**Kick-off: lower-limb walking-assist exoskeleton**

University gait laboratories want a leg frame they can program themselves. We will build them a walking-assist exoskeleton: a pelvis and two legs, worn beside the wearer's own, with powered hips and knees. It assists people who bear their own weight, on crutches if need be. Expect five frames a year.

**Wearer**
- Up to 80 kg (800 N), standing in the frame's feet.
- Joint heights above the floor: hip 810 mm, knee 430 mm, ankle 60 mm, each within 5 mm. Another leg length must not call for a new frame, and each leg segment needs at least 1.5 degrees of alignment.
- At least 300 mm clear between the hips, and at most 550 mm over the joints.
- The front stays open, so that the wearer can back in.

**Motion and load**
- Hip: 95 degrees forward, 25 back, 10 to either side. Knee: straight to 90 degrees. Ankle: 12 degrees each way.
- Each powered joint: 7.8 N m lasting, 28 N m peak, 360 degrees a second.
- A side knock of 100 N at the foot must do no damage.
- At most 13 kg.

**What it connects to**
- The laboratory's backpack holds batteries, amplifiers and computer. It gives 24 V, up to 12 A a motor, and 5 V for sensors. Each powered joint has a 4-way motor plug and a 15-way signal plug.
- The backpack's stop button joins the motor phases together. The joints must then yield slowly, neither locking nor dropping.
- The laboratory moulds its own cuff shells, held by M4 screws. Their height must adjust by at least 50 mm.

**Surroundings**
Indoors, with sweat and dust. No grease may reach clothing.

**Making and cost**
We are a small precision machine shop. Five frames will not pay for dies or hardened moulds, and any fit closer than a few hundredths of a millimetre must be gauged by hand. Aim for 20,000 euros a frame in parts and labour.

# The design

**Room beside the hip**

The two widths settle the layout. Between 300 mm clear and 550 mm overall I have 125 mm a side for link, seat and drive. An in-line gearmotor of this torque is about 150 mm long. Turned along the thigh it would fit, but it needs a bevel stage, with its play and weight. So I want a short, wide drive on the joint axis, with the link on its inner side.

The front must stay open, so the pelvis is a plate behind the wearer that bows forward to a ring at each hip. Milled from solid it needs a block of about 390 x 300 x 177 mm, which is 56 kg of aluminium for a piece of about 1.5 kg. At our cost aim that is out. Bolted plates would put joints between two bearing seats that must stay in line. I choose one A356 sand casting, about 8 mm thick in the back, for which a pattern and one large core are enough tooling. We then face and bore the two rings.

**A drive 66 mm long**

At 360 degrees a second the joint turns at 60 rpm. A 100 to 1 strain wave gear makes that 6,000 rpm at the motor, in one stage and with little play. A size 14 cup set is rated at 7.8 N m, with 28 N m peak. A frameless motor of 50 mm diameter and 8 mm stack gives 0.25 N m lasting, or 25 N m before losses, so the gear sets the lasting torque. At 12 A and 0.033 N m an ampere the peak is 39.6 N m before losses. To deliver 28 N m the gear must be 71% efficient, which is tight. At full speed the motor generates about 21 of the 24 V, so full speed and full torque will not come together.

Complete servos of this kind can be bought. I build ours from a bought gear set, motor and bearings, which spends our own hours instead. I keep the usual mounting faces, a 71 mm pilot with four M5 on 88 mm and an output with six M5 on 44 mm. All four drives are alike.

One crossed roller bearing, 40 x 65 x 10 mm, carries each output. The side knock at the hip is 100 N x 0.811 m = 81 N m. Over the 52 mm roller circle that acts like 2 x 81 / 0.052 = 3.1 kN, against the bearing's 10.6 kN. The cup's six M3 screws hold by friction about 0.15 x 6 x 4 kN x 8.5 mm = 31 N m. That is too close to 28, so two dowels share the torque.

The gear wants its wave generator centred within about 0.016 mm. I put the motor in a turned sleeve with a 37.01 mm pilot, pressed into a 37 mm bore in the web that also seats the toothed ring. Bore and seat are cut in one chucking, gauged, and then kept with their motor as a set. Warmed by 40 degrees, the housing's bore grows 0.034 mm and the sleeve slips in.

Housings, sleeves and covers are turned or milled aluminium, and shafts are turned stainless steel. Lip seals and O-rings keep the grease in. The rear lip seal runs on the hollow output shaft, at 60 rpm instead of 6,000. The 8 mm bore through the drive ends at the link and carries nothing here. Both leads leave under a clamp at the rear and run outside to their plugs.

The encoder reads the rotor, 8,000 counts a turn. It is incremental, so the frame is homed by hand: a 4 mm pin through disc and pelvis sets each hip, and each knee is pushed onto its straight stop.

**The joints nobody drives**

Driving the sideways hip motion would add two drives of 1.2 kg. That takes my 10.5 kg estimate to 12.9 kg before their seats, so the hip gets a free hinge 58 mm below its axis. The hip disc ends in a tongue and the thigh in a fork, with an 8 mm pin in two lined bushes. The tongue itself ends the swing, at 15 degrees out and 12 in. A 100 N knock at the floor acts 753 mm below the pin. Inward, on the tongue's mean arm of about 16 mm, it becomes 4.7 kN. Outward the mean arm is only about 10.4 mm, which makes 7.2 kN. The bushes then see 7,200 / (2 x 8 x 9.5) = 47 MPa. The pin is hardened 420 stainless steel.

The ankle is free too. A hard rubber block under and behind its pin holds the frame upright, and a foam pad in front gives as the wearer rolls over the foot. The block comes from a plain plate mould with one pocket, and the pad is cut from slab. Metal stops end the swing at 15 degrees.

Each foot is a tray, so the wearer's 800 N goes straight through the sole to the floor and never enters the legs. A high outer wall carries the ankle beside the foot.

**Fitting it to a leg**

Telescopic tubes would set length finely, but they slip and need room. I use the inverted pyramid of modular artificial legs at both ends of a turned sleeve, one sleeve in the thigh and one in the shank. Four set screws at each end set the angle, and a longer sleeve sets the length. At 2 degrees the pyramid's tip, 45.7 mm from the dome's centre, moves 1.6 mm. Its corners, 8.75 mm from the axis, then still clear the sleeve's bore of 10.5 mm radius.

The links are milled 7075-T6, because five sets a year pay for no forging die. Hip disc, thigh bar and shank bar serve either leg, and only knee seats and trays are handed. Each bar has a long slot in which two M5 screws clamp the cuff holder. Screws 45 mm apart leave 104 mm of travel in the shank, and about 55 mm in the thigh, where the cuff's strip meets the bar's bend before the slot ends. The cuff arms are 2.5 mm spring steel, cut and bent, with 4.2 mm holes for the shells. In 2 mm strip I estimate up to 500 MPa at their notches at peak torque, close to its endurance, and an arm must not crack on a walking leg. The thicker strip brings the bending stress to about 500 x (2 / 2.5)² = 320 MPa. On the left thigh the screws pass through two white knobs.

**Putting it together**

In each drive the output, bearing and cup go in first. The toothed ring then slips over the slack cup with the mesh in view, and the motor cartridge follows while its rotor is turned. Two of its own screws jack it out again. Rear cover and cable clamp close the drive, each on a bead of silicone. The drives go onto pelvis and knee seats, the links onto the outputs, and the sleeves join the leg. Slackening one end of a sleeve takes off a foot or a whole lower leg.

**What the frame meets**

- Joint heights: met, at 811, 431 and 62 mm.
- Length and alignment: alignment is met, by 2 degrees at each end. A shorter sleeve saves at most 56 - 2 x 14.5 = 27 mm before the pyramids touch; whether that is enough we must ask. Only one sleeve is drawn yet.
- Clear width: met, 332 mm between the hip discs.
- Overall width: met, 486 mm over the drives, with 32 mm a side left for the slip clutches. Loose leads hang further out until they are plugged in.
- Open front: met.
- Hip: met, 110 degrees forward, 30 back, 15 out and 12 in. Beyond about 5 degrees inward the foot must pass ahead of or behind the other. Knee: met, 0 to 105. Ankle: met, 15 each way.
- Lasting torque, 7.8 N m: to be tested. The planned 3.6 A gives 3.6 x 0.033 x 100 = 11.9 N m before losses, so it needs 66% efficiency or a higher current.
- Peak torque, 28 N m: to be tested, as it needs 71% efficiency. If the gear gives less, we must ask for more than 12 A.
- Speed: not shown. At 6,000 rpm only about 3 V are left to overcome the gear's drag; the winding's resistance must show if they suffice. Torque at that speed is to be tested.
- Wearer's 800 N: met in standing, straight to the floor. How the tray bends over its toe edge in walking has to be worked out.
- Side knock: to be tested. I estimate 260 MPa in the tongue from an inward knock. An outward one presses harder on it, and it is the piece I trust least. That stress must be calculated before release.
- Mass: 10.5 kg by estimate, perhaps as much as 11.8 kg. Either is within 13 kg, but the heavier leaves only 0.3 kg for each of the four slip clutches; to be weighed with them.
- Supply and plugs: met, with 4 and 15 ways, and 12 A on 13 A contacts.
- Slow yielding on a stop: to be tested. There is no brake, so the joints sink. How fast must first be reckoned from the winding's resistance.
- Assisting people: missed. Nobody may be strapped in until each drive has a slip clutch, which is still to be designed.
- Cuffs: met, M4 holes and at least 55 mm of height.
- Grease and dust: seals fitted against grease, but none against dust at the rear cover and cable clamp; to be tested. Both joints get a bead of silicone instead, not in the model yet, renewed whenever they are opened. The side hinge's oil hole faces the wearer and must go, as its lined bushes run dry. Against sweat, the bare 7075 links must be anodised.
- Cost: not costed. Parts and hours must be added up against the 20,000 euros. The cast pelvis, shared links, like drives and plain mould serve it.

Some weak spots stay open. The driven joints' stops have no buffer, so the amplifiers must brake each joint before its range ends; a hit above about 85 degrees a second would overload the gear by my estimate. An amplifier that fails in a fast swing could so break a gear under the wearer. The straight knee leaves only 3 degrees, too few for a buffer: I estimate the rotor at 0.19 kg m² as felt at the joint, and stopping it there takes at least 0.19 x 6.28² / (2 x 0.052) = 72 N m, where the gear bears 54 for a moment. Backward the hip leaves only 1.5 degrees, which doubles the 72. Before anyone is strapped in, each drive therefore needs a slip clutch to its link, set to about 40 N m, and a joint that has slipped must be homed again. Still to be worked out are the clutch's springs and friction faces, how it keeps its setting through sweat and wear, and how it holds the link in line under the 81 N m of a side knock. The model doesn't have it. Homing depends on a careful operator. Each joint is therefore led by hand to its bent stop afterwards, and its drive stays off unless the count there is right within 2 degrees. The gear's centring costs gauging time on every drive. The tray is 253 mm long between its rims, so bigger feet need another tray, not drawn yet; the laboratories must name their largest shoe.

design.py (build123d, millimetres) builds the pieces and their assembly, and ends with product, the parts list, where each made piece names the folder of its shop programs. Its other words: bodies: what moves as one, the first standing still; joins: how the copies of a body hold; joints: a tree, each at 0 in the pose drawn; flexible: thin and springy; stops: copies that meet at the end of a range; couples: gears, screws, belts and cables; springs: their two ends; cables: drawn only; order: each copy with the way it comes from, and how far; show: about six seconds of the product at work; carries: the load of its use; yearly: how many are made in a year; spec: the ratings, loads, sizes and flows of such a product; drives: what moves each axis; balances: it walks, flies, swims or balances; unit: two parts of one bought reducer or screw; tolerances: datums, sizes and fits that matter, by piece. Part 1 of 3:

FILE: design.py
"""Lower-limb walking-assist exoskeleton: a pelvis and two legs, with strain wave servos at hips and knees.

The wearer faces -Y and has the left leg at +X. In a leg's pieces +X points outboard. In an actuator's pieces
Z is the axis, zero is the mounting face, and the output lies at -Z.
"""
import functools
from math import acos, atan2, cos, degrees, hypot, radians, sin, sqrt, tan

from build123d import *


# ---- Skeleton
ANKLE_Z, SHANK, THIGH = 62, 369, 380
KNEE_Z = ANKLE_Z + SHANK
HIP_Z = KNEE_Z + THIGH
HIP_X, KNEE_X = 195, 189  # mounting faces of the actuators
THIGH_X, SHANK_X = 184, 173  # axes of the couplers
HINGE_X, HINGE_DROP = 174, 58  # side hinge under the hip
PELVIS_LEAN, TOE_OUT = 5, 2.5
HIP_RANGE, KNEE_RANGE, HINGE_RANGE, ANKLE_SWING = (-30, 110), (0, 105), (-12, 15), 15
HIP_OVERRUN, KNEE_OVERRUN = (1.5, 6), (3, 6)  # from range to stop; backward, the hip's lug lands before the thigh's ear meets the pelvis's cast hem
HIP_STOPS, KNEE_STOPS = [(span[0] - past[0], span[1] + past[1]) for span, past in ((HIP_RANGE, HIP_OVERRUN), (KNEE_RANGE, KNEE_OVERRUN))]
SIDES = {"left": 1, "right": -1}

# ---- Screws and fits
PITCH = {2: 0.4, 2.5: 0.45, 3: 0.5, 5: 0.8, 6: 1}
CLEAR = {2: 2.2, 2.5: 2.9, 3: 3.4, 5: 5.5, 6: 6.6}
CAP_HEAD = {2: (3.8, 1.5), 2.5: (4.5, 2), 3: (5.5, 2.5), 5: (8.5, 4)}  # ISO 4762, class 12.9: diameter, key
BUTTON_HEAD = {3: (5.7, 1.65, 2), 5: (9.5, 2.75, 3)}  # ISO 7380: diameter, height, key
SUNK_HEAD = {5: (11.2, 3), 6: (13.44, 4)}  # ISO 10642, class 10.9: diameter, key
HEX_NUT = {5: (8, 4.7)}  # ISO 4032: across flats, height
COUNTERBORE = {3: 6, 5: 9}
PLAY, BOND, SNUG, TIGHT, LEAD_IN = 0.04, 0.03, 0.01, 0.02, 0.4
DOWEL_D, DOWEL_L, DOWEL_OUT, DOWEL_HOLE = 3, 8, 2.5, 3.1
DOWEL_SEAT, DOWEL_ROOM = DOWEL_L - DOWEL_OUT, DOWEL_OUT + 0.3
CORD, GLAND_W, GLAND_DEPTH = 1.5, 2, 1.15  # O-rings and their grooves

# ---- Actuator, outside: the faces of a size 14 flat hollow servo (pilot 71 h7, 4 x M5 on 88, 6 x M5 on 44)
SQUARE, FLANGE_D, NOTCH_R = 75, 99, 14.5
PILOT_D, MOUNT_PCD = 71, 88
OUTPUT_D, OUTPUT_PCD, MOUTH_D = 52, 44, 13.5
OUTPUT_Z, NOSE_Z, GEAR_Z, MOTOR_Z, COVER_Z = -18, -17, 16, 36, 48
COVER_SCREWS, SCALLOP_W, SCALLOP_Z = [(-25, 25), (25, -25)], 9, 45.5
OUTLET_L, OUTLET_H, OUTLET_Z, OUTLET_R = 36, 10, (20, 46), 3
OUTLET_SCREWS, OUTLET_GRIP = [(-10, 25), (10, 25)], 5
CABLE_D, CABLE_SQUEEZE, CABLE_Z = 6, 0.6, (33, 41)

# ---- Actuator, inside
NOSE_D, PILOT_Z, SEAL_D, SEAL_Z, SEAL_W = 62.4, -12.2, 60, -16.5, 4
ROLLER_BORE, ROLLER_OD, ROLLER_W, ROLLER_PCD, ROLLER_V, ROLLER_Z, SHOULDER_D = 40, 65, 10, 52, 3.8 * 0.707, -10, 57
HUB_Z = ROLLER_Z + ROLLER_W
CASE_Z = GEAR_Z + 0.2  # the housings stand clear, so that their screws squeeze the bearing's split ring
NUT_D, NUT_T, NUT_PITCH, NUT_SLOT = 48, 3, 0.75, (5, 2, 1.1)  # slots: width, depth, corner
JOURNAL_Z = HUB_Z + NUT_T
SPIGOT_D, SPIGOT_L, OUTPUT_THREAD = 26, 3, 6.2
# Size 14 cup component set; its cup lies inside the output bearing
CUP_D, CUP_L, CUP_BORE, CUP_BOSS_D, CUP_BOSS_T, CUP_PCD, CUP_SCREWS, CUP_PIN_PCD = 35.3, 24.5, 11, 23, 3, 17, 6, 18.5
SPLINE_D, SPLINE_W, SPLINE_PCD, SPLINE_SCREWS, SET_HOLE = 50, 6, 44, 6, 3.5
WAVE_D, WAVE_BORE, WAVE_FLATS, WAVE_HUB_D, WAVE_HUB_L = 33.8, 17, 15.6, 22, 4
CUP_Z, CUP_ROOM, CUP_RELIEF, CUP_THREAD = -12, 36.6, (36, 1), 6.3
RIM_Z = CUP_Z + CUP_L
SPLINE_Z = RIM_Z - SPLINE_W
CLAMP_T, CLAMP_BORE = 1.5, 11.3
TUBE_D, TUBE_BORE, TUBE_Z = 10, 8, (OUTPUT_Z, 28.5)  # the bore narrows behind its mouth to pass the cup
LINER_D, LINER_SEAT, LINER_Z, COLLAR_D, COLLAR_Z = 16.5, 16, 24, 18.5, (43, 44)
REAR_SEAL_D, REAR_SEAL_W, REAR_SEAL_Z = 14, 3, 27.5
BALL_BORE, BALL_OD, BALL_W, BALL_SPLIT, BALL_Z = 20, 27, 4, 22.4, (RIM_Z + WAVE_HUB_L, 38)
ROTOR_BORE, ROTOR_ROOM, ROTOR_THREAD, ROTOR_PITCH, ROTOR_NUT_D, ROTOR_NUT_T = 11.5, 17.5, 15, 1, 25, 5  # the nut: DIN 981 KM2
UNDERCUT_D, UNDERCUT_Z = 13.6, (SPLINE_Z - 0.2, SPLINE_Z + 1.8)
BALL_SHOULDER, RETAINER_THREAD, RETAINER_PITCH, RETAINER_SLOT = 25, 30, 0.5, (4, 1.2, 1.1)
RUNOUT_D, RUNOUT_Z = 30.4, (BALL_Z[0] - 0.6, BALL_Z[0] + 0.5)
WEB_BORE, WEB_Z, SLEEVE_D, SLEEVE_ROOM, WALL_Z, GLAND_Z = 37, 18.5, 54, 54.1, (19, 20.5), (11.5, 21)
SLEEVE_FLANGE, SLEEVE_PCD, POST_W, ABUTMENT_D, ABUTMENT_Z = (34.5, 37.5), 59.2, 5.5, 32, 21.5
STATOR_D, STATOR_BORE, STACK, END_TURNS, STATOR_Z, SLOTS = 50, 35, 8, 4, 25.5, 18
WINDING_D, HALL_Z, HALL_T, HALL_H = (37.6, 46.8), STATOR_Z + STACK + END_TURNS, 1.2, 2.5
MAGNET_D, MAGNET_BORE, POLES = 33.8, 26, 20
MAGNET_Z = (STATOR_Z - 2, STATOR_Z + STACK + 2)
MAGNET_STOP_D, MAGNET_STOP_Z = MAGNET_BORE + 2, MAGNET_Z[0] - 1
CODE_D, CODE_Z, CODE_TRACK, DISH_D = 42, (40.5, 42), 38.2, 33.6  # 50 pole pairs of 2.4 mm, 160 counts each: 8,000 a rotor turn
BOARD_D, BOARD_BORE, BOARD_T, BOARD_Z, BOARD_PCD = 62, 31.5, 1, 43.4, 55.4  # 0.3 is left between the encoder chip and its ring
STATOR_SEAT, BOARD_SEAT = STATOR_D + 0.05, BOARD_D + 0.3
REGISTER_D, ROOM_D, ROOM_Z, BOSS_D, WASHER_H = 64, 59, (44.7, 46), 30.5, 1.2
HEAD_POCKET_D, HEAD_POCKET_Z, WAY_W, WAY_H = 5, 46.8, 24, 8
CASE_SCREWS = [(sx * x, sy * y) for x, y in ((33.2, 16.5), (16.5, 33.2)) for sx in (1, -1) for sy in (1, -1)]
CASE_DOWEL, CASE_SCREW_Z, M3_THREAD, SMALL_THREAD = (25, 25), 30, 7.5, 5.8
OUTLET_ROOM = (-15, 9, 29.5, 44.5, 8)  # x from, x to, z from, z to, depth

# ---- Stops of hip and knee: a lug of the link runs round the actuator's nose, in a gap of the seat's lip
LIP_D, LIP_T, RELIEF_D = 63, 3.5, 4.4
STOP_D, STOP_H, STOP_ARC = (LIP_D, PILOT_D - 0.6), 5.3, 20
HOME_D, HOME_Y, HOME_Z = 4.2, 23, -34  # a 4 mm gauge pin through hip disc and pelvis holds the hanging leg at zero

# ---- Pelvis, upright, about the middle of the hip axis
PELVIS_ROWS = [(-100, 56, 100), (-50, 42, 113), (0, 20, 119), (50, 5, 113), (100, 0, 103), (150, 0, 96), (200, 0, 93), (250, 0, 94)]  # z, where the bow begins, depth
PELVIS_HALF, PELVIS_T, PELVIS_EDGE, PELVIS_BLEND, DRAFT = 184, 8, 3, 2, 2
PELVIS_TOP = [(0, 219), (29, 214), (54, 198), (77, 170), (95, 134), (110, 100), (126, 69), (145, 47), (172, 36), (205, 34)]
PELVIS_HEM = [(0, -80), (30, -72), (61, -56), (100, -42), (150, -37), (205, -26)]
WINDOW_W, WINDOW_H, WINDOW_Z = 143, 156, 99
RING_D, SEAT_T = 100, 16

# ---- Links
DISC_T, HIP_DISC_D, KNEE_DISC_D, DISC_GRIP, EDGE_R = 11, 64, 62, 5, 3
PIN_D, PIN_THREAD, KNUCKLE_R, FORK_GAP, FORK_W, FORK_FLOOR, CUTTER_R = 8, 9.5, 8, 26, 58, 10.5, 3.2
BUSH_D, BUSH_L, BUSH_FLANGE, BUSH_RIM, BUSH_CHAMFER, FORK_LEAD = 10, 9.5, 15, 1, 1.2, 1  # ISO 3547
TONGUE_W = FORK_GAP - 2 * BUSH_RIM - 0.2
SHOULDER_Z, PIN_PLAY, PIN_HEAD_D, PIN_HEAD_DEPTH, OIL_HOLE = -48.5, 0.03, 10, 2, 2.5
TONGUE_HEEL, TONGUE_TAIL, HEEL_W = 16, 19, FORK_GAP - 2 * CUTTER_R - 0.4  # the side hinge's outward and inward stops, from its pin
TAIL_SEAT, FORK_STEP = (4, 21), (7, 13.5)  # corners of the recess for the tail, outboard of the pin and under it
BAR_W, BAR_IN, BAR_OUT, BAR_R, END_D, FLARE = 36, -5, 19, 13, 38, 30
GROOVE_W, GROOVE_X, GROOVE_R, SLOT_W = 15, 10, 2, 5.5
THIGH_GROOVE, SHANK_GROOVE = (-72, -177), (-100, -249)
FLUTES, FLUTE_R, FLUTE_DEPTH = (-36, -43, -50, -57), 5, 0.5
THIGH_CRANK, THIGH_FACET = (-12, -66), -42  # where the fork runs into the bar
SHANK_CRANK, SHANK_FACET, NECK_R = (-48, -76), (-50, -88), 70
SEAT_W, SEAT_D, SEAT_TOP, SEAT_R, SEAT_BLEND = 76, 88, 48, 10, 12
SHELF_Z, SHELF_X, SHELF_R, BROW_X, BROW_Z = 38.5, 18, 8, -17, (37, 42.5)

# ---- Prosthetic couplers
COUPLER_L, COUPLER_D, WAIST_D, BAND, COUPLER_GAP = 53, 36, 31, 12, 1.5
COUPLER_BORE = 21  # each end can be set 2 degrees either way
COUPLER_SPAN = COUPLER_L + 2 * COUPLER_GAP
DOME_D, DOME_R, POST_D, NECK_Z, PYRAMID_Z, PYRAMID_W, FLANK = 30, 36, 17.5, 5, 14.5, 16, 14
NECK_FILLET, HOLLOW_D, HOLLOW_DEPTH, ADAPTER_DOWELS, END_THREAD = 2, 20, 0.2, [(0, 7.5), (0, -7.5)], 13
SET_Z, SET_L = 10, 10
SET_R, NECK = (PYRAMID_W / 2 - (PYRAMID_Z - z) * tan(radians(FLANK)) for z in (SET_Z, NECK_Z))

# ---- Ankle, about its pin
ANKLE_W, ANKLE_TOE, ANKLE_HEEL = 38, -44, 24
CAP_UNDER, CAP_RIM, CAP_TOP, CAP_FLAT, EAR_FLARE, EAR_BLEND = 8, 2, 20, 31, 20, 4.5
BLOCK_T, BASE_T, LUG_HALF, LUG_TOP = 20, 3.5, 10, 7
BASE_SCREWS, TOE_STOP_Y, TOE_STOP = [(0, -17.5), (0, 16.5)], -31, (14, 10)
BLOCK_FRONT, BLOCK_PLAY, PAD_T, PAD_HOLE = -16, 0.5, 21, 15  # where the rubber block meets the toe pad
THIGH_L = THIGH - HINGE_DROP - SEAT_TOP - COUPLER_SPAN
SHANK_L = SHANK - CAP_TOP - COUPLER_SPAN

# ---- Left foot tray, about the floor under the ankle
TRAY_IN, TRAY_OUT, TOE, HEEL, TRAY_R, HEEL_R = -137, -16, -191, 74, 37, 19
RIM_H, RIM_T, WALL_H, WALL_T, TRAY_EDGE, FLOOR_R = 17, 6, 47, 9, 2.5, 4
RAMP, HEEL_STEP = (-163, -86), (-52, -42)
LEDGE_OUT, LEDGE_Y, LEDGE_T, LEDGE_R, LEDGE_BLEND = 25, (-53, 38), 15, 30, 6.5
SOLE_T, RIB_H, RIB_T, CELL, CELL_NODE, FIELD_W = 2, 6, 3, 44, (-83, -137), 88
BASE_Z = WALL_H - ANKLE_Z

# ---- Cuff holders
THIGH_CUFF, SHANK_CUFF = 613, 279
HOLDER_T, HOLDER_PITCH, HOLDER_EDGE, HOLDER_SINK = 8, 45, 2, 1.5
NUT_POCKET, NUT_POCKET_DEPTH = (11.5, 8.2), 5
HOLDER_OUTLINE = [(9, 34.5, 8.5), (18, 10, 6), (11, 0, 4.5)]  # a quarter: x, y, radius
STRIP_ROOT, STRIP_FAN, STRIP_T, STRIP_NECKS = (10.5, 13), 15, 2.5, (9, 7, 6.5)
STRIP_MIDDLE = [(0, 1), (9, 1, 3), (15, 9), (12, 20), (7, 31, 4), (0, 31)]  # half of it, under the holder
BEADS, BEAD_HOLE = [(14, 15.5), (34, 13), (53, 11.5), (70, 10)], 4.2
BEND_AT, BEND, BEND_R = 23.5, 18, 10
SPACER_D, SPACER_BORE, SPACER_L, SPACER_EDGE = 10, 5.3, 20, 0.2  # the stock M5 spacer that is pressed into each knob
KNOB_D, KNOB_BORE, KNOB_FOOT, KNOB_TOP = 23, SPACER_D - 0.1, GROOVE_X + GROOVE_R, GROOVE_X + SPACER_L

UP, DOWN = (Align.CENTER, Align.CENTER, Align.MIN), (Align.CENTER, Align.CENTER, Align.MAX)


# ---- Shared sketches and features
def polar(r, angle):
    return r * cos(radians(angle)), r * sin(radians(angle))


def bolt_circle(d, count, start=0):
    return [polar(d / 2, start + k * 360 / count) for k in range(count)]


MOUNT_HOLES = bolt_circle(MOUNT_PCD, 4, 45)
OUTPUT_HOLES = bolt_circle(OUTPUT_PCD, 6, 90)
CUP_HOLES = bolt_circle(CUP_PCD, CUP_SCREWS)
SPLINE_HOLES = bolt_circle(SPLINE_PCD, SPLINE_SCREWS)
BOARD_HOLES = bolt_circle(BOARD_PCD, 3, 90)
CUP_DOWELS = bolt_circle(CUP_PIN_PCD, 2, 90)
OUTPUT_DOWEL = (OUTPUT_PCD / 2, 0)
SLEEVE_HOLES = [polar(SLEEVE_PCD / 2, angle) for angle in (50, 170, 300)]  # uneven, so that the motor goes in with its leads at the outlet only
JACK_HOLES = bolt_circle(SLEEVE_PCD, 2, 10)
DISC_HOMES = [(s * HOME_Y, HOME_Z) for s in SIDES.values()]  # the rear one is used
PELVIS_HOME = tuple(Vector(HOME_Y, HOME_Z).rotate(Axis.Z, -PELVIS_LEAN))[:2]


def chamfered(corners):
    """(diameter, z) or (diameter, z, chamfer) corners as (radius, z) points."""
    points = [Vector(c[0] / 2, c[1]) for c in corners]
    out = []
    for k, (corner, p) in enumerate(zip(corners, points)):
        out += [p + (points[n % len(points)] - p).normalized() * corner[2] for n in (k - 1, k + 1)] if len(corner) > 2 else [p]
    return [(p.X, p.Y) for p in out]


def half_section(corners):
    with BuildSketch(Plane.XZ) as section:
        with BuildLine():
            Polyline(*chamfered(corners), close=True)
        make_face()
    return section.sketch


def rounded_outline(plane, corners):
    """A closed outline through (u, v) or (u, v, radius) corners."""
    with BuildSketch(plane) as outline:
        with BuildLine():
            Polyline(*[c[:2] for c in corners], close=True)
        make_face()
        for u, v, radius in (c for c in corners if len(c) > 2):
            fillet(outline.vertices().sort_by_distance((u, v, 0))[0], radius)
    return outline.sketch


def facing(origin, normal):
    return Plane(origin, z_dir=normal).location


@functools.cache
def blind(d, depth, drill, extra):
    """The room of a tapped or reamed hole under z = 0, with the drilled end below it."""
    with BuildPart() as room:
        revolve(half_section([(0, 0), (d, 0), (d, -depth), (drill, -depth), (drill, -depth - extra), (0, -depth - extra - 0.3 * drill)]), Axis.Z)
    return room.part


def tapped(d, depth):
    return blind(d, depth, d - PITCH[d], 1.6 * PITCH[d])


def reamed(d, depth):
    return blind(d, depth, d - 0.2, 0.6)


def lead_in(d, size=LEAD_IN):
    """The chamfer of a bore's mouth at z = 0."""
    with BuildPart() as room:
        Cone(d / 2, d / 2 + size, size, align=DOWN)
    return room.part


def ring(outer, inner, z0, z1):
    with BuildPart() as part:
        revolve(half_section([(inner, z0), (outer, z0), (outer, z1), (inner, z1)]), Axis.Z)
    return part.part


def sector(inner, outer, first, last):
    """Part of a ring about X, between two diameters and two angles from straight down toward +Y."""
    with BuildSketch(Plane.YZ) as face:
        with BuildLine():
            arcs = [CenterArc((0, 0), d / 2, first - 90, last - first) for d in (inner, outer)]
            for end in (0, 1):
                Line(arcs[0] @ end, arcs[1] @ end)
        make_face()
    return face.sketch


def adapter_seat():
    """M6 thread and dowel holes for a pyramid adapter, under z = 0"""
    with BuildPart() as room:
        add(tapped(6, END_THREAD))
        with Locations(*ADAPTER_DOWELS):
            add(reamed(DOWEL_D, DOWEL_SEAT))
    return room.part


HIP_GAP = (-HIP_STOPS[1] - PELVIS_LEAN - STOP_ARC / 2, -HIP_STOPS[0] - PELVIS_LEAN + STOP_ARC / 2)
KNEE_GAP = (KNEE_STOPS[0] - STOP_ARC / 2, KNEE_STOPS[1] + STOP_ARC / 2)


def reliefs(gap):
    """Holes that free the corners of a lip's gap, so that the lug lands on its whole end."""
    return [tuple(Vector(way * RELIEF_D / 2, -PILOT_D / 2).rotate(Axis.Z, end))[:2] for end, way in zip(gap, (1, -1))]


def actuator_seat(gap):
    """Pilot bore, threads and stop lip for an actuator that lies on a face at x = 0."""
    with BuildPart() as room:
        with BuildSketch(Plane.YZ):
            Circle(LIP_D / 2)
            with Locations(*MOUNT_HOLES):
                Circle(5 / 2)
            with Locations(*reliefs(gap)):
                Circle(RELIEF_D / 2)
        extrude(amount=-SEAT_T)
        extrude(sector(NOSE_D, PILOT_D, *gap), SEAT_T, dir=(-1, 0, 0))
        with Locations(Plane.YZ):
            Cylinder(PILOT_D / 2, SEAT_T - LIP_T, align=DOWN)
            add(lead_in(PILOT_D))
    return room.part


def output_holes():
    """Pilot bore, dowel hole and screw holes of a link whose face at x = 0 lies on an actuator's output."""
    with BuildPart() as room:
        with Locations(Plane.YZ):
            Cylinder(SPIGOT_D / 2, SPIGOT_L + 0.5, align=DOWN)
            add(lead_in(SPIGOT_D))
            with Locations(OUTPUT_DOWEL):
                Cylinder(DOWEL_HOLE / 2, DOWEL_ROOM, align=DOWN)
            with Locations(*OUTPUT_HOLES):
                Cylinder(CLEAR[5] / 2, DISC_T, align=DOWN)
                with Locations((0, 0, -DISC_GRIP)):
                    Cylinder(COUNTERBORE[5] / 2, DISC_T, align=DOWN)
    return room.part


def bush_bore():
    """The bore along Y through a tongue, chamfered for the bends of its bushes' flanges."""
    with BuildPart() as room:
        Cylinder(BUSH_D / 2, TONGUE_W, rotation=(90, 0, 0))
        with Locations(*[facing((0, s * TONGUE_W / 2, 0), (0, s, 0)) for s in (1, -1)]):
            add(lead_in(BUSH_D, BUSH_CHAMFER))
    return room.part


def pin_holes(width):
    """The bore along Y through a fork, with a recess for each screw head."""
    with BuildPart() as room:
        Cylinder(PIN_D / 2, width, rotation=(90, 0, 0))
        with Locations(*[facing((0, s * (width / 2 - PIN_HEAD_DEPTH), 0), (0, s, 0)) for s in (1, -1)]):
            Cylinder(PIN_HEAD_D / 2, 2 * PIN_HEAD_DEPTH, align=UP)
            Cone(PIN_D / 2, PIN_D / 2 + 0.3, 0.3, align=DOWN)
    return room.part


# ---- Pelvis
def bow(out):
    """All that lies inside the pelvis's surface, out mm from the face toward the wearer."""
    sections = []
    for z, begin, depth in PELVIS_ROWS:
        a, b = PELVIS_HALF + out, depth + out - begin
        half = [(a, begin - 24), (a, begin - 12), *[(a * cos(radians(t)), begin + b * sin(radians(t))) for t in (3, 15, 30, 45, 60, 75)]]
        with BuildSketch(Plane.XY.offset(z)) as section:
            with BuildLine():
                points = [*half, (0, begin + b), *[(-x, y) for x, y in half[::-1]]]
                add(Edge.make_spline([Vector(p) for p in points], parameters=[-26, -25, -24, -22.5, -20.5, -17, -12, -6, 0, 6, 12, 17, 20.5, 22.5, 24, 25, 26]))
                Line(points[-1], points[0])
            make_face()
        sections.append(section.sketch)
    with BuildPart() as body:
        loft(sections)
    return body.part


def pelvis_outline():
    """The plate's shape seen from the front, drafted toward the back."""
    plates, windows = [], []
    for y in (-40, 140):
        grow = (90 - y) * tan(radians(DRAFT))
        with BuildSketch(Plane.XZ.offset(-y)) as plate:
            with BuildLine():
                top, hem = [[(x * (1 + wider), z + up) for x, z in row] for row, wider, up in ((PELVIS_TOP, grow / 160, grow), (PELVIS_HEM, grow / 160, -grow))]
                for row in (top, hem):
                    Spline(*[(-x, z) for x, z in row[:0:-1]], *row)
                for s in (1, -1):
                    Line((s * top[-1][0], top[-1][1]), (s * hem[-1][0], hem[-1][1]))
            make_face()
        with BuildSketch(Plane.XZ.offset(-y)) as window:
            with Locations((0, WINDOW_Z)):
                Ellipse(WINDOW_W / 2 - grow, WINDOW_H / 2 - grow)
        plates.append(plate.sketch)
        windows.append(window.sketch)
    with BuildPart() as outline:
        loft(plates)
        loft(windows, mode=Mode.SUBTRACT)
    return outline.part


def back_plate():
    with BuildPart() as plate:
        add(bow(PELVIS_T))
        add(pelvis_outline(), mode=Mode.INTERSECT)
        with Locations((0, -0.2, 0)):
            add(bow(0), mode=Mode.SUBTRACT)
        skins = plate.faces().sort_by(SortBy.AREA)[-2:]
        fillet([e for skin in skins for e in skin.edges() if e.length > RING_D], PELVIS_EDGE)
    return plate.part


RING_FACES = [Plane((s * HIP_X, 0, 0), x_dir=(0, -1, 0), z_dir=(s, 0, 0)) for s in SIDES.values()]


@functools.cache
def pelvis_casting():
    with BuildPart() as casting:
        add(back_plate())
        for seat in RING_FACES:
            with BuildPart(seat) as boss:
                Cylinder(RING_D / 2, SEAT_T, align=DOWN)
                fillet(boss.edges().filter_by(GeomType.CIRCLE), PELVIS_EDGE)
        inner_faces = casting.faces().filter_by(Plane.YZ).sort_by(Axis.X)[1:-1]
        fillet(inner_faces.edges().filter_by(GeomType.BSPLINE), PELVIS_BLEND)
    return casting.part


def make_pelvis():
    with BuildPart() as pelvis:
        add(pelvis_casting())
        left = Pos(HIP_X, 0, 0) * actuator_seat(HIP_GAP)
        add(left, mode=Mode.SUBTRACT)
        mirror(left, about=Plane.YZ, mode=Mode.SUBTRACT)
        with Locations(*[facing((s * HIP_X, *PELVIS_HOME), (s, 0, 0)) for s in SIDES.values()]):
            Hole(HOME_D / 2, SEAT_T)
    return pelvis.part


# ---- Legs
def stop_face(floor, swing, u):
    """Height over a pin, u from it, of the face that a fork's floor meets after that swing."""
    return (floor - u * sin(radians(swing))) / cos(radians(swing))


def stop_foot(floor, swing, height):
    """Where that face has the given height."""
    return (floor - height * cos(radians(swing))) / sin(radians(swing))


def make_hip_disc():
    """Its tongue ends the side hinge's swing: outward a heel lands on the fork's floor, inward a tail lands in the thigh's recess."""
    pin = HINGE_X - HIP_X - OUTPUT_Z
    inward, outward = HINGE_RANGE
    with BuildPart() as disc:
        with BuildSketch(Plane.YZ.offset(-DISC_T)):
            with BuildLine():
                foot = (FORK_W / 2, SHOULDER_Z)
                tangent = polar(HIP_DISC_D / 2, degrees(atan2(foot[1], foot[0]) + acos(HIP_DISC_D / 2 / hypot(*foot))))
                Polyline(tangent, foot, (-foot[0], foot[1]), (-tangent[0], tangent[1]))
                ThreePointArc(tangent, (0, HIP_DISC_D / 2), (-tangent[0], tangent[1]))
            make_face()
        extrude(amount=2 * KNUCKLE_R)
        fillet([e for e in disc.faces().sort_by(Axis.X)[0].edges() if e.center().Z > SHOULDER_Z + 1], EDGE_R)
        low = -HINGE_DROP - TAIL_SEAT[1]
        side = [(TONGUE_W / 2 + 5, SHOULDER_Z + 1), (TONGUE_W / 2 + 5, SHOULDER_Z), (TONGUE_W / 2, SHOULDER_Z, CUTTER_R), (TONGUE_W / 2, low + 3), (TONGUE_W / 2 - 3, low)]
        extrude(rounded_outline(Plane.YZ.offset(-DISC_T), [*side, *[(-c[0], *c[1:]) for c in side[::-1]]]), KNUCKLE_R + TONGUE_HEEL, dir=(1, 0, 0))
        floor = Axis((0, -FORK_FLOOR, 0), (1, 0, 0)).located(Rot(0, 0, outward))
        seat = Axis((TAIL_SEAT[0], -TONGUE_TAIL, 0), (0, 1, 0)).located(Rot(0, 0, inward))
        throat, tip = floor.intersect(seat), seat.position
        end = [(TONGUE_HEEL, -3, 6), (TONGUE_HEEL, -stop_face(FORK_FLOOR, outward, TONGUE_HEEL)), (throat.X, throat.Y, 4.5), (tip.X, tip.Y), (1.5 - KNUCKLE_R, tip.Y), (-KNUCKLE_R, THIGH_CRANK[0], 20)]
        profile = [(-DISC_T, HIP_DISC_D), (0, HIP_DISC_D), (0, SHOULDER_Z, 8), *[(pin + u, z - HINGE_DROP, *radius) for u, z, *radius in end]]
        extrude(rounded_outline(Plane.XZ, profile), HIP_DISC_D, both=True, mode=Mode.INTERSECT)
        with Locations(*[(pin + BUSH_FLANGE / 2, s * (HEEL_W + CUTTER_R) / 2, -HINGE_DROP) for s in (1, -1)]):  # the heel clears the fork's round corners
            Box(TONGUE_HEEL, CUTTER_R, 2 * FORK_FLOOR, align=(Align.MIN, Align.CENTER, Align.CENTER), mode=Mode.SUBTRACT)
        extrude(sector(*STOP_D, -STOP_ARC / 2, STOP_ARC / 2), STOP_H, dir=(1, 0, 0))
        add(output_holes(), mode=Mode.SUBTRACT)
        with Locations((pin, 0, -HINGE_DROP)):
            add(bush_bore(), mode=Mode.SUBTRACT)
            Cylinder(OIL_HOLE / 2, KNUCKLE_R, rotation=(0, -90, 0), align=UP, mode=Mode.SUBTRACT)
        with Locations(Plane.YZ):
            with Locations(*DISC_HOMES):
                Hole(HOME_D / 2, DISC_T)
    return disc.part


def bar_end(length):
    """A bar's lower end, where its section swells to the round of the coupler."""
    y, q = BAR_W / 2, 1 - sqrt(0.5)
    half = [((BAR_OUT, y - BAR_R), 15), ((BAR_OUT - q * BAR_R, y - q * BAR_R), 43), ((BAR_OUT - BAR_R, y), 71), (((BAR_OUT - BAR_R + BAR_IN + EDGE_R) / 2, y), 85),
            ((BAR_IN + EDGE_R, y), 99), ((BAR_IN + q * EDGE_R, y - q * EDGE_R), 115), ((BAR_IN, y - EDGE_R), 131)]
    marks = [*half, ((BAR_IN, 0), 180), *[((u, -v), -a) for (u, v), a in half[::-1]], ((BAR_OUT, 0), 0), half[0]]
    sections = []
    for step, share in enumerate((0, 0.08, 0.32, 0.66, 0.92, 1)):
        points = [Vector(p) * (1 - share) + Vector(polar(END_D / 2, a)) * share + Vector(0, 0, FLARE * (1 - step / 5) - length) for p, a in marks]
        runs = [points[k:k + 3] for k in range(0, 16, 2)]
        sections.append(Face(Wire([Edge.make_line(a, c) if k % 2 and not share else Edge.make_three_point_arc(a, b, c) for k, (a, b, c) in enumerate(runs)])))
    with BuildPart() as end:
        loft(sections)
        with Locations(Location((0, 0, -length), (0, 180, 0))):
            add(adapter_seat(), mode=Mode.SUBTRACT)
    return end.part


def cuff_slot(ends):
    """The slot in which a cuff holder is set to height, with the groove for its screw heads."""
    with BuildPart() as room:
        with BuildSketch(Plane.YZ.offset(GROOVE_X)):
            with Locations((0, sum(ends) / 2)):
                SlotCenterToCenter(ends[0] - ends[1], GROOVE_W, rotation=90)
        extrude(amount=BAR_OUT)
        fillet(room.faces().sort_by(Axis.X)[0].edges(), GROOVE_R)
        with BuildSketch(Plane.YZ.offset(GROOVE_X)):
            with Locations((0, sum(ends) / 2)):
                SlotCenterToCenter(ends[0] - ends[1], SLOT_W, rotation=90)
        extrude(amount=-BAR_OUT)
    return room.part


def make_thigh_bar():
    pin, low, top = HINGE_X - THIGH_X, FLARE - THIGH_L, KNUCKLE_R + 2
    with BuildPart() as bar:
        side = [(BAR_W / 2, low), (BAR_W / 2, THIGH_CRANK[1] + 6, 60), (FORK_W / 2, THIGH_CRANK[0] + 2, 20), (FORK_W / 2, top)]
        extrude(rounded_outline(Plane.YZ.offset(BAR_OUT), [*side, *[(-c[0], *c[1:]) for c in side[::-1]]]), 2 * BAR_OUT + 2, dir=(-1, 0, 0))
        fillet([e for e in bar.faces().sort_by(Axis.X)[-1].edges() if abs(e.center().Y) > 1], BAR_R)
        inside = [(BAR_IN, low), (BAR_IN, THIGH_CRANK[1], 20), (pin - KNUCKLE_R, THIGH_CRANK[0], 20), (pin - KNUCKLE_R, top), (-BAR_W, top), (-BAR_W, low)]
        extrude(rounded_outline(Plane.XZ, inside), FORK_W, both=True, mode=Mode.SUBTRACT)
        fillet([e for e in bar.edges() if e.bounding_box().max.X < 0 and abs(e.center().Y) > 1], EDGE_R)
        with BuildSketch(Plane.XZ):  # the round of the ears and the facet below them
            with BuildLine():
                angle = degrees(atan2(THIGH_FACET, BAR_OUT - pin) + acos((KNUCKLE_R + 0.5) / hypot(THIGH_FACET, BAR_OUT - pin)))
                ear = CenterArc((pin, 0), KNUCKLE_R + 0.5, angle, 180 - angle)
                past = Vector(BAR_OUT, THIGH_FACET) * 1.1 - (ear @ 0) * 0.1
                Polyline(ear @ 0, past, (past.X, top), ((ear @ 1).X, top), ear @ 1)
            make_face()
        extrude(amount=FORK_W, both=True, mode=Mode.SUBTRACT)
        fork = [(FORK_GAP / 2, -FORK_FLOOR, CUTTER_R), (FORK_GAP / 2, top - 1.5 - FORK_LEAD), (FORK_GAP / 2 + 1.5 + FORK_LEAD, top)]
        extrude(rounded_outline(Plane.YZ, [*fork, *[(-c[0], *c[1:]) for c in fork[::-1]]]), BAR_W, both=True, mode=Mode.SUBTRACT)
        for out, under in (TAIL_SEAT, FORK_STEP):
            with BuildSketch(Plane.YZ.offset(pin + out)):
                RectangleRounded(FORK_GAP, 2 * under, CUTTER_R)
            extrude(amount=-BAR_W, mode=Mode.SUBTRACT)
        upper, lower = Vector(pin - KNUCKLE_R, 0, THIGH_CRANK[0]), Vector(BAR_IN, 0, THIGH_CRANK[1])
        off = (lower - upper).normalized().cross(Vector(0, -1, 0)) * (FLUTE_R - FLUTE_DEPTH)
        with Locations(*[upper + (lower - upper) * ((z - upper.Z) / (lower.Z - upper.Z)) + off for z in FLUTES]):
            Cylinder(FLUTE_R, FORK_W + 2, rotation=(90, 0, 180), mode=Mode.SUBTRACT)
        with Locations((pin, 0, 0)):
            add(pin_holes(FORK_W), mode=Mode.SUBTRACT)
        add(cuff_slot(THIGH_GROOVE), mode=Mode.SUBTRACT)
        add(bar_end(THIGH_L))
    return bar.part


def make_shank_bar():
    face, low, top = KNEE_X + OUTPUT_Z - SHANK_X, FLARE - SHANK_L, KNEE_DISC_D
    with BuildPart() as bar:
        with BuildSketch(Plane.YZ.offset(BAR_OUT)) as front:
            Circle(KNEE_DISC_D / 2)
            Rectangle(BAR_W, -low, align=(Align.CENTER, Align.MAX))
            fillet([v for v in front.vertices() if low + 1 < v.Y < -1], NECK_R)
        extrude(amount=-2 * BAR_OUT)
        fillet([e for e in bar.faces().sort_by(Axis.X)[-1].edges() if e.center().Z > low + 1], BAR_R)
        inside = [(BAR_IN, low), (BAR_IN, SHANK_CRANK[1], 60), (face - DISC_T, SHANK_CRANK[0], 60), (face - DISC_T, top), (-BAR_W, top), (-BAR_W, low)]
        extrude(rounded_outline(Plane.XZ, inside), top, both=True, mode=Mode.SUBTRACT)
        fillet([e for e in bar.edges() if e.bounding_box().max.X < 0 and e.bounding_box().size.Z > 0.1], EDGE_R)
        outside = [(face, top), (face, SHANK_FACET[0], 12), (2 * BAR_OUT - face, 2 * SHANK_FACET[1] - SHANK_FACET[0]), (2 * BAR_OUT - face, top)]
        extrude(rounded_outline(Plane.XZ, outside), top, both=True, mode=Mode.SUBTRACT)
        extrude(Pos(face, 0, 0) * sector(*STOP_D, -STOP_ARC / 2, STOP_ARC / 2), STOP_H, dir=(1, 0, 0))
        with Locations((face, 0, 0)):
            add(output_holes(), mode=Mode.SUBTRACT)
        add(cuff_slot(SHANK_GROOVE), mode=Mode.SUBTRACT)
        add(bar_end(SHANK_L))
    return bar.part


@functools.cache
def make_left_knee_seat():
    face, y = KNEE_X - THIGH_X, SEAT_W / 2
    with BuildPart() as seat:
        with BuildSketch(Plane.YZ.offset(BROW_X)) as outline:
            add(rounded_outline(Plane.XY, [(y, SEAT_TOP, SHELF_R), (-y, SEAT_TOP, SHELF_R), (-y, -y, SEAT_R), (y, -y, SEAT_R)]))
            Circle(SEAT_D / 2)
            fillet([v for v in outline.vertices() if abs(hypot(v.X, v.Y) - SEAT_D / 2) < 0.01 and abs(v.X * v.Y) > 1], SEAT_BLEND)
        extrude(amount=SHELF_X - BROW_X)
        inside = [(face - SEAT_T, -SEAT_W), (face - SEAT_T, BROW_Z[0], 4.5), (BROW_X, BROW_Z[1], 4), (BROW_X, SEAT_W), (SHELF_X, SEAT_W), (SHELF_X, -SEAT_W)]
        extrude(rounded_outline(Plane.XZ, inside), SEAT_W, both=True, mode=Mode.INTERSECT)  # leaves a brow under the adapter's rim
        inner = [f for f in seat.faces() if f.normal_at().X < -0.1]
        fillet([e for f in inner for e in f.edges() if sum(e in g.edges() for g in inner) == 1], 2)
        fillet(seat.faces().sort_by(Axis.X)[-1].edges(), EDGE_R)
        with Locations((face, 0, SHELF_Z)):  # leaves a shelf over the actuator
            Box(SHELF_X, 2 * SEAT_W, 2 * SEAT_W, align=(Align.MIN, Align.CENTER, Align.MAX), mode=Mode.SUBTRACT)
        with Locations((face, 0, 0)):
            add(actuator_seat(KNEE_GAP), mode=Mode.SUBTRACT)
        with Locations((0, 0, SEAT_TOP)):
            add(adapter_seat(), mode=Mode.SUBTRACT)
    return seat.part


def make_right_knee_seat():
    with BuildPart() as seat:
        mirror(make_left_knee_seat(), about=Plane.XZ)
    return seat.part


def pin_profile(length):
    return [(5, 0), (PIN_D - PIN_PLAY, 0, LEAD_IN), (PIN_D - PIN_PLAY, length, LEAD_IN), (5, length)]


def cross_pin(length):
    with BuildPart() as pin:
        revolve(half_section([(0, 0), *pin_profile(length), (0, length)]), Axis.Z)
        with Locations(Location((0, 0, length)), Location((0, 0, 0), (180, 0, 0))):
            add(tapped(5, PIN_THREAD), mode=Mode.SUBTRACT)
    return pin.part


HINGE_PIN_L, ANKLE_PIN_L = FORK_W - 2 * PIN_HEAD_DEPTH, ANKLE_W - 2 * PIN_HEAD_DEPTH


def make_hinge_pin():
    return cross_pin(HINGE_PIN_L)


def make_ankle_pin():
    return cross_pin(ANKLE_PIN_L)


# ---- Couplers
def dome(d):
    """Height of the adapter's dome at that diameter."""
    return COUPLER_GAP + sqrt(DOME_R**2 - (d / 2) ** 2) - sqrt(DOME_R**2 - (DOME_D / 2) ** 2)


ADAPTERS = [Location((0, 0, -COUPLER_SPAN / 2)), Location((0, 0, COUPLER_SPAN / 2), (0, 180, 0))]  # about the coupler's middle
SET_TIPS = [end * Rot(0, 0, 90 * k) * Location((SET_R, 0, SET_Z), (0, 90 + FLANK, 0)) for end in ADAPTERS for k in range(4)]


def make_pyramid_adapter():
    """The inverted pyramid of modular artificial legs, on its dome. It stands on its rim, and its screw is drawn to 13 N m"""
    with BuildPart() as adapter:
        with BuildSketch(Plane.XZ):
            with BuildLine():
                body = Polyline(*chamfered([(POST_D, dome(POST_D)), (POST_D, PYRAMID_Z), (SUNK_HEAD[6][0], PYRAMID_Z), (CLEAR[6], PYRAMID_Z - (SUNK_HEAD[6][0] - CLEAR[6]) / 2), (CLEAR[6], HOLLOW_DEPTH),
                                            (HOLLOW_D - 1, HOLLOW_DEPTH), (HOLLOW_D, 0), (DOME_D, 0), (DOME_D, COUPLER_GAP)]))
                RadiusArc(body @ 0, body @ 1, DOME_R)
            make_face()
        revolve(axis=Axis.Z)
        reach, rise = polar(POST_D / 2, FLANK)
        corners = [(NECK, NECK_Z, NECK_FILLET), (NECK + reach, NECK_Z - rise), (NECK + reach, PYRAMID_Z), (PYRAMID_W / 2, PYRAMID_Z)]
        for turn in (0, 90, 180, 270):
            extrude(rounded_outline(Plane.XZ.rotated((0, 0, turn)), corners), POST_D, both=True, mode=Mode.SUBTRACT)
        with Locations(*ADAPTER_DOWELS):
            Cylinder(DOWEL_HOLE / 2, DOWEL_ROOM, align=UP, mode=Mode.SUBTRACT)
    return adapter.part


COUPLER_OUTSIDE = [(DOME_D, COUPLER_L / 2), (COUPLER_D, COUPLER_L / 2, 1), (COUPLER_D, COUPLER_L / 2 - BAND), (WAIST_D, COUPLER_L / 2 - BAND - 5)]


def make_coupler():
    with BuildPart() as sleeve:
        with BuildSketch(Plane.XZ):
            with BuildLine():
                seat = (COUPLER_BORE / 2, COUPLER_SPAN / 2 - dome(COUPLER_BORE))
                Polyline(*chamfered(COUPLER_OUTSIDE), (WAIST_D / 2, 0), (COUPLER_BORE / 2, 0), seat)
                RadiusArc((DOME_D / 2, COUPLER_L / 2), seat, DOME_R)
            make_face()
            mirror(about=Plane.XZ)
        revolve(axis=Axis.Z)
        with Locations(*SET_TIPS):
            Cylinder(6 / 2, COUPLER_D / 2, align=UP, mode=Mode.SUBTRACT)
    return sleeve.part


# ---- Ankle and foot
def ankle_oval(z, share=0):
    """The ankle's outline at height z, drawn in by that share toward the round seat on top of the cap."""
    width = ANKLE_W + share * (CAP_FLAT - ANKLE_W)
    toe, heel = ANKLE_TOE + share * (-CAP_FLAT / 2 - 1 - ANKLE_TOE), ANKLE_HEEL + share * (CAP_FLAT / 2 - ANKLE_HEEL)
    with BuildSketch(Plane.XY.offset(z)) as oval:
        with Locations((0, (toe + heel) / 2)):
            SlotOverall(heel - toe, width, rotation=90)
    return oval.sketch


def ear_outline(x, play=0):
    """One of the cap's ears, which flares from the pin into the underside."""
    radius, top = KNUCKLE_R + play, CAP_UNDER + play
    apex = radius / sin(radians(EAR_FLARE))
    side = [(ANKLE_HEEL, top + 1), (ANKLE_HEEL, top), ((top + apex) * tan(radians(EAR_FLARE)), top, EAR_BLEND)]
    return rounded_outline(Plane.YZ.offset(x), [*side, (0, -apex, radius), *[(-c[0], *c[1:]) for c in side[::-1]]])


def make_ankle_cap():
    rise = CAP_TOP - CAP_UNDER - CAP_RIM
    with BuildPart() as cap:
        loft([ankle_oval(CAP_UNDER + CAP_RIM + rise * up, share) for up, share in ((0, 0), (0.33, 0.14), (0.63, 0.38), (0.86, 0.68), (1, 1))])
        extrude(ankle_oval(CAP_UNDER), CAP_RIM)
        for s in (1, -1):
            ear = extrude(ear_outline(s * FORK_GAP / 2), ANKLE_W / 2, dir=(s, 0, 0), mode=Mode.PRIVATE)
            add(ear & extrude(ankle_oval(CAP_UNDER), -CAP_TOP, mode=Mode.PRIVATE))
        mouth = [(s * (FORK_GAP / 2 + lead), FORK_LEAD - lead - KNUCKLE_R) for s, lead in ((1, -1), (1, 2), (-1, 2), (-1, -1))]
        extrude(rounded_outline(Plane.XZ, mouth), KNUCKLE_R, both=True, mode=Mode.SUBTRACT)
        add(pin_holes(ANKLE_W), rotation=(0, 0, 90), mode=Mode.SUBTRACT)
        with Locations((0, 0, CAP_TOP)):
            add(adapter_seat(), mode=Mode.SUBTRACT)
    return cap.part


def make_ankle_base():
    with BuildPart() as base:
        extrude(ankle_oval(BASE_Z), BASE_T)
        # The cap lands on a post inside the toe pad; backward it squeezes the block's heel, and then lands on the lug's shoulder
        with BuildSketch(Plane.XY.offset(BASE_Z)):
            with Locations((0, TOE_STOP_Y)):
                RectangleRounded(*TOE_STOP, EDGE_R)
        extrude(amount=BLOCK_T)
        split(bisect_by=Plane.XY.rotated((ANKLE_SWING, 0, 0)).offset(CAP_UNDER), keep=Keep.BOTTOM)
        shoulder, crest = stop_face(CAP_UNDER, ANKLE_SWING, LUG_HALF), stop_foot(CAP_UNDER, ANKLE_SWING, LUG_TOP)
        lug = [(LUG_HALF, BASE_Z), (LUG_HALF, shoulder), (crest, LUG_TOP), (2 - crest, LUG_TOP), (-LUG_HALF, shoulder - 1), (-LUG_HALF, BASE_Z)]
        extrude(rounded_outline(Plane.YZ, lug), TONGUE_W / 2, both=True)
        add(bush_bore(), rotation=(0, 0, 90), mode=Mode.SUBTRACT)
        with Locations(*[(x, y, BASE_Z + BASE_T) for x, y in BASE_SCREWS]):
            CounterSinkHole(CLEAR[5] / 2, SUNK_HEAD[5][0] / 2, counter_sink_angle=90)
    return base.part


def make_ankle_block():
    """85 Shore A, half a millimetre thicker than its room. It is a collar round the lug, and its solid heel holds the frame upright."""
    floor = BASE_Z + BASE_T
    with BuildPart() as block:
        with BuildSketch():
            add(ankle_oval(0))
            split(bisect_by=Plane.ZX.offset(BLOCK_FRONT))
            RectangleRounded(TONGUE_W + 2 * BLOCK_PLAY, 2 * (LUG_HALF + BLOCK_PLAY), 1, mode=Mode.SUBTRACT)
        extrude(amount=BLOCK_T)
        for s in (1, -1):
            extrude(Pos(0, 0, -floor) * ear_outline(s * (TONGUE_W / 2 - BLOCK_PLAY), BLOCK_PLAY), ANKLE_W / 2, dir=(s, 0, 0), mode=Mode.SUBTRACT)
    return block.part


def pad_blank():
    with BuildSketch() as blank:
        add(ankle_oval(0))
        split(bisect_by=Plane.ZX.offset(BLOCK_FRONT), keep=Keep.BOTTOM)
        with Locations((0, TOE_STOP_Y - TOE_STOP[1] / 2)):
            RectangleRounded(PAD_HOLE, PAD_HOLE, EDGE_R, align=(Align.CENTER, Align.MIN), mode=Mode.SUBTRACT)
    return blank.sketch


def make_toe_pad():
    """Microcellular polyurethane as in bump stops, 0.3 g/cm3, 0.4 MPa at 40%. Its cells close as the wearer rolls over the foot, so that it doesn't bulge"""
    with BuildPart() as pad:
        extrude(pad_blank(), PAD_T)
    return pad.part


def sole_outline(z, rim=0, wall=0):
    x0, x1, y0, y1 = TRAY_IN + rim, TRAY_OUT - wall, TOE + rim, HEEL - rim
    return rounded_outline(Plane.XY.offset(z), [(x0, y0, TRAY_R - rim), (x1, y0, TRAY_R - rim), (x1, y1, HEEL_R - rim), (x0, y1, TRAY_R - rim)])


def sole_pockets():
    """Three rosettes of six triangles, between crossing ribs."""
    row, margin = CELL * sqrt(3) / 2, RIM_T + FLOOR_R + 0.5 + CUTTER_R
    with BuildSketch() as cells:
        for n in range(-1, 5):
            for k in (-1, 0, 1):
                forward = (n + k) % 2 == 0
                with Locations((CELL_NODE[0] + k * CELL / 2, CELL_NODE[1] + row * (n + (2 if forward else 1) / 3))):
                    RegularPolygon(row / 3 - RIB_T / 2 - CUTTER_R, 3, major_radius=False, rotation=-90 if forward else 90)
        with Locations((TRAY_IN + margin - CUTTER_R + FIELD_W / 2, (TOE + HEEL) / 2)):
            RectangleRounded(FIELD_W - 2 * CUTTER_R, HEEL - TOE - 2 * margin, TRAY_R - margin, mode=Mode.INTERSECT)
    with BuildSketch(Plane.XY.offset(SOLE_T)) as pockets:
        for cell in cells.faces():
            add(Face(cell.outer_wire().offset_2d(CUTTER_R)))
    return pockets.sketch


TRAY_HOLES = [tuple(Vector(p).rotate(Axis.Z, -TOE_OUT))[:2] for p in BASE_SCREWS]


@functools.cache
def make_left_foot_tray():
    with BuildPart() as tray:
        extrude(sole_outline(0), WALL_H)
        with BuildPart() as ledge:
            corners = [(TRAY_OUT - WALL_T, LEDGE_Y[0]), (LEDGE_OUT, LEDGE_Y[0], LEDGE_R), (LEDGE_OUT, LEDGE_Y[1], LEDGE_R), (TRAY_OUT - WALL_T, LEDGE_Y[1])]
            extrude(rounded_outline(Plane.XY.offset(WALL_H - LEDGE_T), corners), LEDGE_T)
            fillet([e for e in ledge.faces().sort_by(Axis.Z)[0].edges() if e.center().X > TRAY_OUT - WALL_T + 1], 5)
        fillet([e for e in tray.edges() if abs(e.center().X - TRAY_OUT) < 0.01 and LEDGE_Y[0] - 1 < e.center().Y < LEDGE_Y[1] + 1 and RIM_H < e.center().Z < WALL_H - 1], LEDGE_BLEND)
        extrude(sole_outline(RIB_H, RIM_T, WALL_T), WALL_H, mode=Mode.SUBTRACT)
        fillet(tray.edges().filter_by_position(Axis.Z, RIB_H - 0.01, RIB_H + 0.01), FLOOR_R)
        ramp = [(TOE - 5, RIM_H), (RAMP[0], RIM_H, 30), (RAMP[1], WALL_H, 80), (0, WALL_H), (0, WALL_H + 5), (TOE - 5, WALL_H + 5)]
        extrude(rounded_outline(Plane.YZ, ramp), -TRAY_IN + 5, dir=(-1, 0, 0), mode=Mode.SUBTRACT)
        step = [(TRAY_IN - 5, RIM_H), (HEEL_STEP[0], RIM_H, 9), (HEEL_STEP[1], WALL_H, 12), (TRAY_OUT, WALL_H), (TRAY_OUT, WALL_H + 5), (TRAY_IN - 5, WALL_H + 5)]
        extrude(rounded_outline(Plane.XZ, step), 5 - TOE, both=True, mode=Mode.SUBTRACT)
        crest = [f for f in tray.faces() if f.normal_at().Z > 0.1 and f.bounding_box().min.Z > RIM_H - 0.1]
        fillet([e for f in crest for e in f.edges() if sum(e in g.edges() for g in crest) == 1], TRAY_EDGE)
        fillet(tray.faces().sort_by(Axis.Z)[0].edges(), EDGE_R)
        extrude(sole_pockets(), RIB_H - SOLE_T, dir=(0, 0, 1), mode=Mode.SUBTRACT)
        with Locations(*TRAY_HOLES):
            Hole(5 / 2)
    return tray.part


def make_right_foot_tray():
    with BuildPart() as tray:
        mirror(make_left_foot_tray(), about=Plane.YZ)
    return tray.part

# ---- Cuff holders: Z points to the wearer, Y up
ARM = Plane((*STRIP_ROOT, 0), x_dir=(*polar(1, STRIP_FAN), 0), z_dir=(0, 0, 1))
STRIP_HOLES = [(sx * STRIP_ROOT[0], sy * STRIP_ROOT[1]) for sy in (1, -1) for sx in (1, -1)]
HOLDER_HOLES = [(0, HOLDER_PITCH / 2), (0, -HOLDER_PITCH / 2)]


def make_cuff_holder():
    """It keeps its two strips at their angle, and their nuts from turning. Their M5 screws are drawn to 3.5 N m."""
    side = [*HOLDER_OUTLINE, *[(x, -y, r) for x, y, r in HOLDER_OUTLINE[-2::-1]]]
    with BuildPart() as holder:
        extrude(rounded_outline(Plane.XY, [*side, *[(-x, y, r) for x, y, r in side[::-1]]]), HOLDER_T, dir=(0, 0, 1))
        fillet(holder.faces().sort_by(Axis.Z)[-1].edges(), HOLDER_EDGE)
        with BuildSketch():
            with Locations(*HOLDER_HOLES):
                RectangleRounded(*NUT_POCKET, CUTTER_R)
        extrude(amount=NUT_POCKET_DEPTH, mode=Mode.SUBTRACT)
        with Locations(*HOLDER_HOLES):
            Hole(CLEAR[5] / 2)
        with Locations(*[(x, y, HOLDER_T) for x, y in STRIP_HOLES]):
            CounterBoreHole(CLEAR[3] / 2, COUNTERBORE[3] / 2, HOLDER_SINK)
    return holder.part


def strip_blank():
    with BuildSketch() as blank:
        with Locations(ARM.location):
            for (at, d), neck in zip(BEADS, (BEADS[0][1], *STRIP_NECKS)):
                with Locations((at, 0)):
                    Circle(d / 2)
                    Rectangle(at + STRIP_ROOT[0] / 2, neck, align=(Align.MAX, Align.CENTER))
        add(rounded_outline(Plane.XY, STRIP_MIDDLE))
        offset(amount=EDGE_R)  # out and in again: it rounds the inside corners
        offset(amount=-EDGE_R)
        with Locations(*[ARM.location * Pos(at, 0) for at, _ in BEADS]):
            Circle(BEAD_HOLE / 2, mode=Mode.SUBTRACT)
        mirror(about=Plane.YZ)
        with Locations(HOLDER_HOLES[0]):
            Circle(CLEAR[5] / 2, mode=Mode.SUBTRACT)
    return blank.sketch


BEND_K = 0.5
BEND_L = radians(BEND) * (BEND_R + BEND_K * STRIP_T)


def make_cuff_strip():
    """Full-hard strip, a front and a rear arm in one. Its broad middle lies on the bar, and is bolted through it. The cuff shell is screwed on over spacers, so that the arms keep their shape."""
    across = Plane(ARM.origin, z_dir=ARM.x_dir)
    hinge = Axis(ARM.from_local_coords((BEND_AT, 0, STRIP_T + BEND_R)), -ARM.y_dir)
    with BuildPart() as strip:
        flat = extrude(strip_blank(), STRIP_T, dir=(0, 0, 1))
        split(bisect_by=Plane.YZ)
        split(bisect_by=across.offset(BEND_AT), keep=Keep.BOTTOM)
        revolve(strip.faces().filter_by(across).sort_by(Axis.X)[-1], hinge, BEND)
        arm = split(flat, across.offset(BEND_AT + BEND_L), mode=Mode.PRIVATE)
        add(arm.translate(-BEND_L * ARM.x_dir).rotate(hinge, BEND))
        with Locations(STRIP_ROOT):
            Hole(3 / 2)
        mirror(about=Plane.YZ)
    return strip.part


KNOB_OUTSIDE = [(KNOB_BORE, KNOB_FOOT, LEAD_IN), (GROOVE_W - 0.5, KNOB_FOOT, LEAD_IN), (GROOVE_W - 0.5, BAR_OUT), (KNOB_D, BAR_OUT, 0.5), (KNOB_D, KNOB_TOP, 1.5), (KNOB_BORE, KNOB_TOP)]


def make_spacer_knob():
    """Its sleeve is pressed in flush with the top and stands on the groove's floor, so that the screw clamps metal only."""
    with BuildPart() as knob:
        revolve(half_section(KNOB_OUTSIDE), Axis.Z)
    return knob.part


def make_knob_sleeve():
    with BuildPart() as sleeve:
        revolve(half_section([(SPACER_BORE, 0), (SPACER_D, 0, SPACER_EDGE), (SPACER_D, SPACER_L, SPACER_EDGE), (SPACER_BORE, SPACER_L)]), Axis.Z)
    return sleeve.part


# ---- Actuator: made pieces. Profiles run from the output's side to the cover's.
GEAR_OUTSIDE = [(NOSE_D, NOSE_Z, 0.3), (NOSE_D, PILOT_Z), (PILOT_D - SNUG, PILOT_Z, 0.6), (PILOT_D - SNUG, 0), (FLANGE_D, 0), (FLANGE_D, GEAR_Z)]
GEAR_INSIDE = [(SEAL_D, NOSE_Z, LEAD_IN), (SEAL_D, SEAL_Z + SEAL_W), (SHOULDER_D, SEAL_Z + SEAL_W), (SHOULDER_D, ROLLER_Z), (ROLLER_OD, ROLLER_Z), (ROLLER_OD, GEAR_Z - 1.2), (ROLLER_OD + 1, GEAR_Z)]


def make_gear_housing():
    with BuildPart() as housing:
        revolve(half_section(GEAR_OUTSIDE + GEAR_INSIDE[::-1]), Axis.Z)
        Box(SQUARE, SQUARE, SQUARE, mode=Mode.INTERSECT)
        with Locations(*MOUNT_HOLES):
            Hole(CLEAR[5] / 2)
        with Locations((0, 0, GEAR_Z)):
            with Locations(*CASE_SCREWS):
                add(tapped(3, M3_THREAD), mode=Mode.SUBTRACT)
            with Locations(CASE_DOWEL):
                add(reamed(DOWEL_D, DOWEL_SEAT), mode=Mode.SUBTRACT)
    return housing.part


def case_outline(z):
    """The square, with a flute at each corner for the mounting screws."""
    with BuildSketch(Plane.XY.offset(z)) as outline:
        Rectangle(SQUARE, SQUARE)
        with GridLocations(SQUARE, SQUARE, 2, 2):
            Circle(NOTCH_R, mode=Mode.SUBTRACT)
        fillet(outline.vertices(), 1.5)
    return outline.sketch


MOTOR_BAR = 90
MOTOR_OUTSIDE = [(ROLLER_OD - SNUG, HUB_Z, LEAD_IN), (ROLLER_OD - SNUG, CASE_Z), (MOTOR_BAR, CASE_Z), (MOTOR_BAR, MOTOR_Z)]
MOTOR_FRONT = [(SHOULDER_D, HUB_Z), (SHOULDER_D, SPLINE_Z + 1), (SPLINE_D, SPLINE_Z + 1, LEAD_IN), (SPLINE_D, RIM_Z), (WEB_BORE, RIM_Z)]
MOTOR_REAR = [(WEB_BORE, WEB_Z, LEAD_IN), (SLEEVE_ROOM, WEB_Z), (SLEEVE_ROOM, SLEEVE_FLANGE[0] - 1.2), (SLEEVE_ROOM + 0.9, SLEEVE_FLANGE[0]), (REGISTER_D + 0.4, SLEEVE_FLANGE[0]), (REGISTER_D + 0.4, MOTOR_Z)]


def gland(bore, z):
    """The groove for an O-ring that seals in that bore."""
    return ring(bore + 1, bore - 2 * GLAND_DEPTH, z, z + GLAND_W)


def make_motor_housing():
    """Its spigot clamps the output bearing, and its web carries the toothed ring and centres the motor."""
    with BuildPart() as housing:
        revolve(half_section(MOTOR_OUTSIDE + (MOTOR_FRONT + MOTOR_REAR)[::-1]), Axis.Z)
        extrude(case_outline(HUB_Z), COVER_Z, mode=Mode.INTERSECT)
        add(gland(ROLLER_OD, GLAND_Z[0]), mode=Mode.SUBTRACT)
        with Locations(*[(x, y, RIM_Z) for x, y in SPLINE_HOLES]):
            Cylinder(3 / 2, WEB_Z - RIM_Z, align=UP, mode=Mode.SUBTRACT)
        with Locations((*CASE_DOWEL, CASE_Z)):
            Cylinder(DOWEL_HOLE / 2, DOWEL_ROOM, align=UP, mode=Mode.SUBTRACT)
        with Locations((0, 0, MOTOR_Z)):
            with Locations(*CASE_SCREWS):
                CounterBoreHole(CLEAR[3] / 2, COUNTERBORE[3] / 2, MOTOR_Z - CASE_SCREW_Z)
            with Locations(*COVER_SCREWS):
                add(tapped(3, M3_THREAD), mode=Mode.SUBTRACT)
        with Locations(*[(x, y, SLEEVE_FLANGE[0]) for x, y in SLEEVE_HOLES]):
            add(tapped(2.5, SMALL_THREAD), mode=Mode.SUBTRACT)
        with Locations(*[facing((x, -SQUARE / 2, z), (0, -1, 0)) for x, z in OUTLET_SCREWS]):
            add(tapped(3, M3_THREAD), mode=Mode.SUBTRACT)
    return housing.part


SLEEVE_Z = BALL_Z[0] - NUT_T
SLEEVE_OUTSIDE = [(WEB_BORE + SNUG, SLEEVE_Z, LEAD_IN), (WEB_BORE + SNUG, WALL_Z[0]), (SLEEVE_D, WALL_Z[0], LEAD_IN), (SLEEVE_D, SLEEVE_FLANGE[0]),
                  (REGISTER_D - SNUG, SLEEVE_FLANGE[0]), (REGISTER_D - SNUG, BOARD_Z + BOARD_T, 0.3)]
SLEEVE_FRONT = [(RETAINER_THREAD, SLEEVE_Z, 0.2), (RETAINER_THREAD, RUNOUT_Z[1]), (BALL_OD, RUNOUT_Z[1], 0.3), (BALL_OD, BALL_Z[0] + BALL_W), (BALL_SHOULDER, BALL_Z[0] + BALL_W)]
SLEEVE_REAR = [(BALL_SHOULDER, ABUTMENT_Z), (STATOR_D - 1.2, ABUTMENT_Z), (STATOR_D - 1.2, STATOR_Z), (STATOR_SEAT, STATOR_Z), (STATOR_SEAT, BOARD_Z, LEAD_IN), (BOARD_SEAT, BOARD_Z), (BOARD_SEAT, BOARD_Z + BOARD_T, 0.3)]
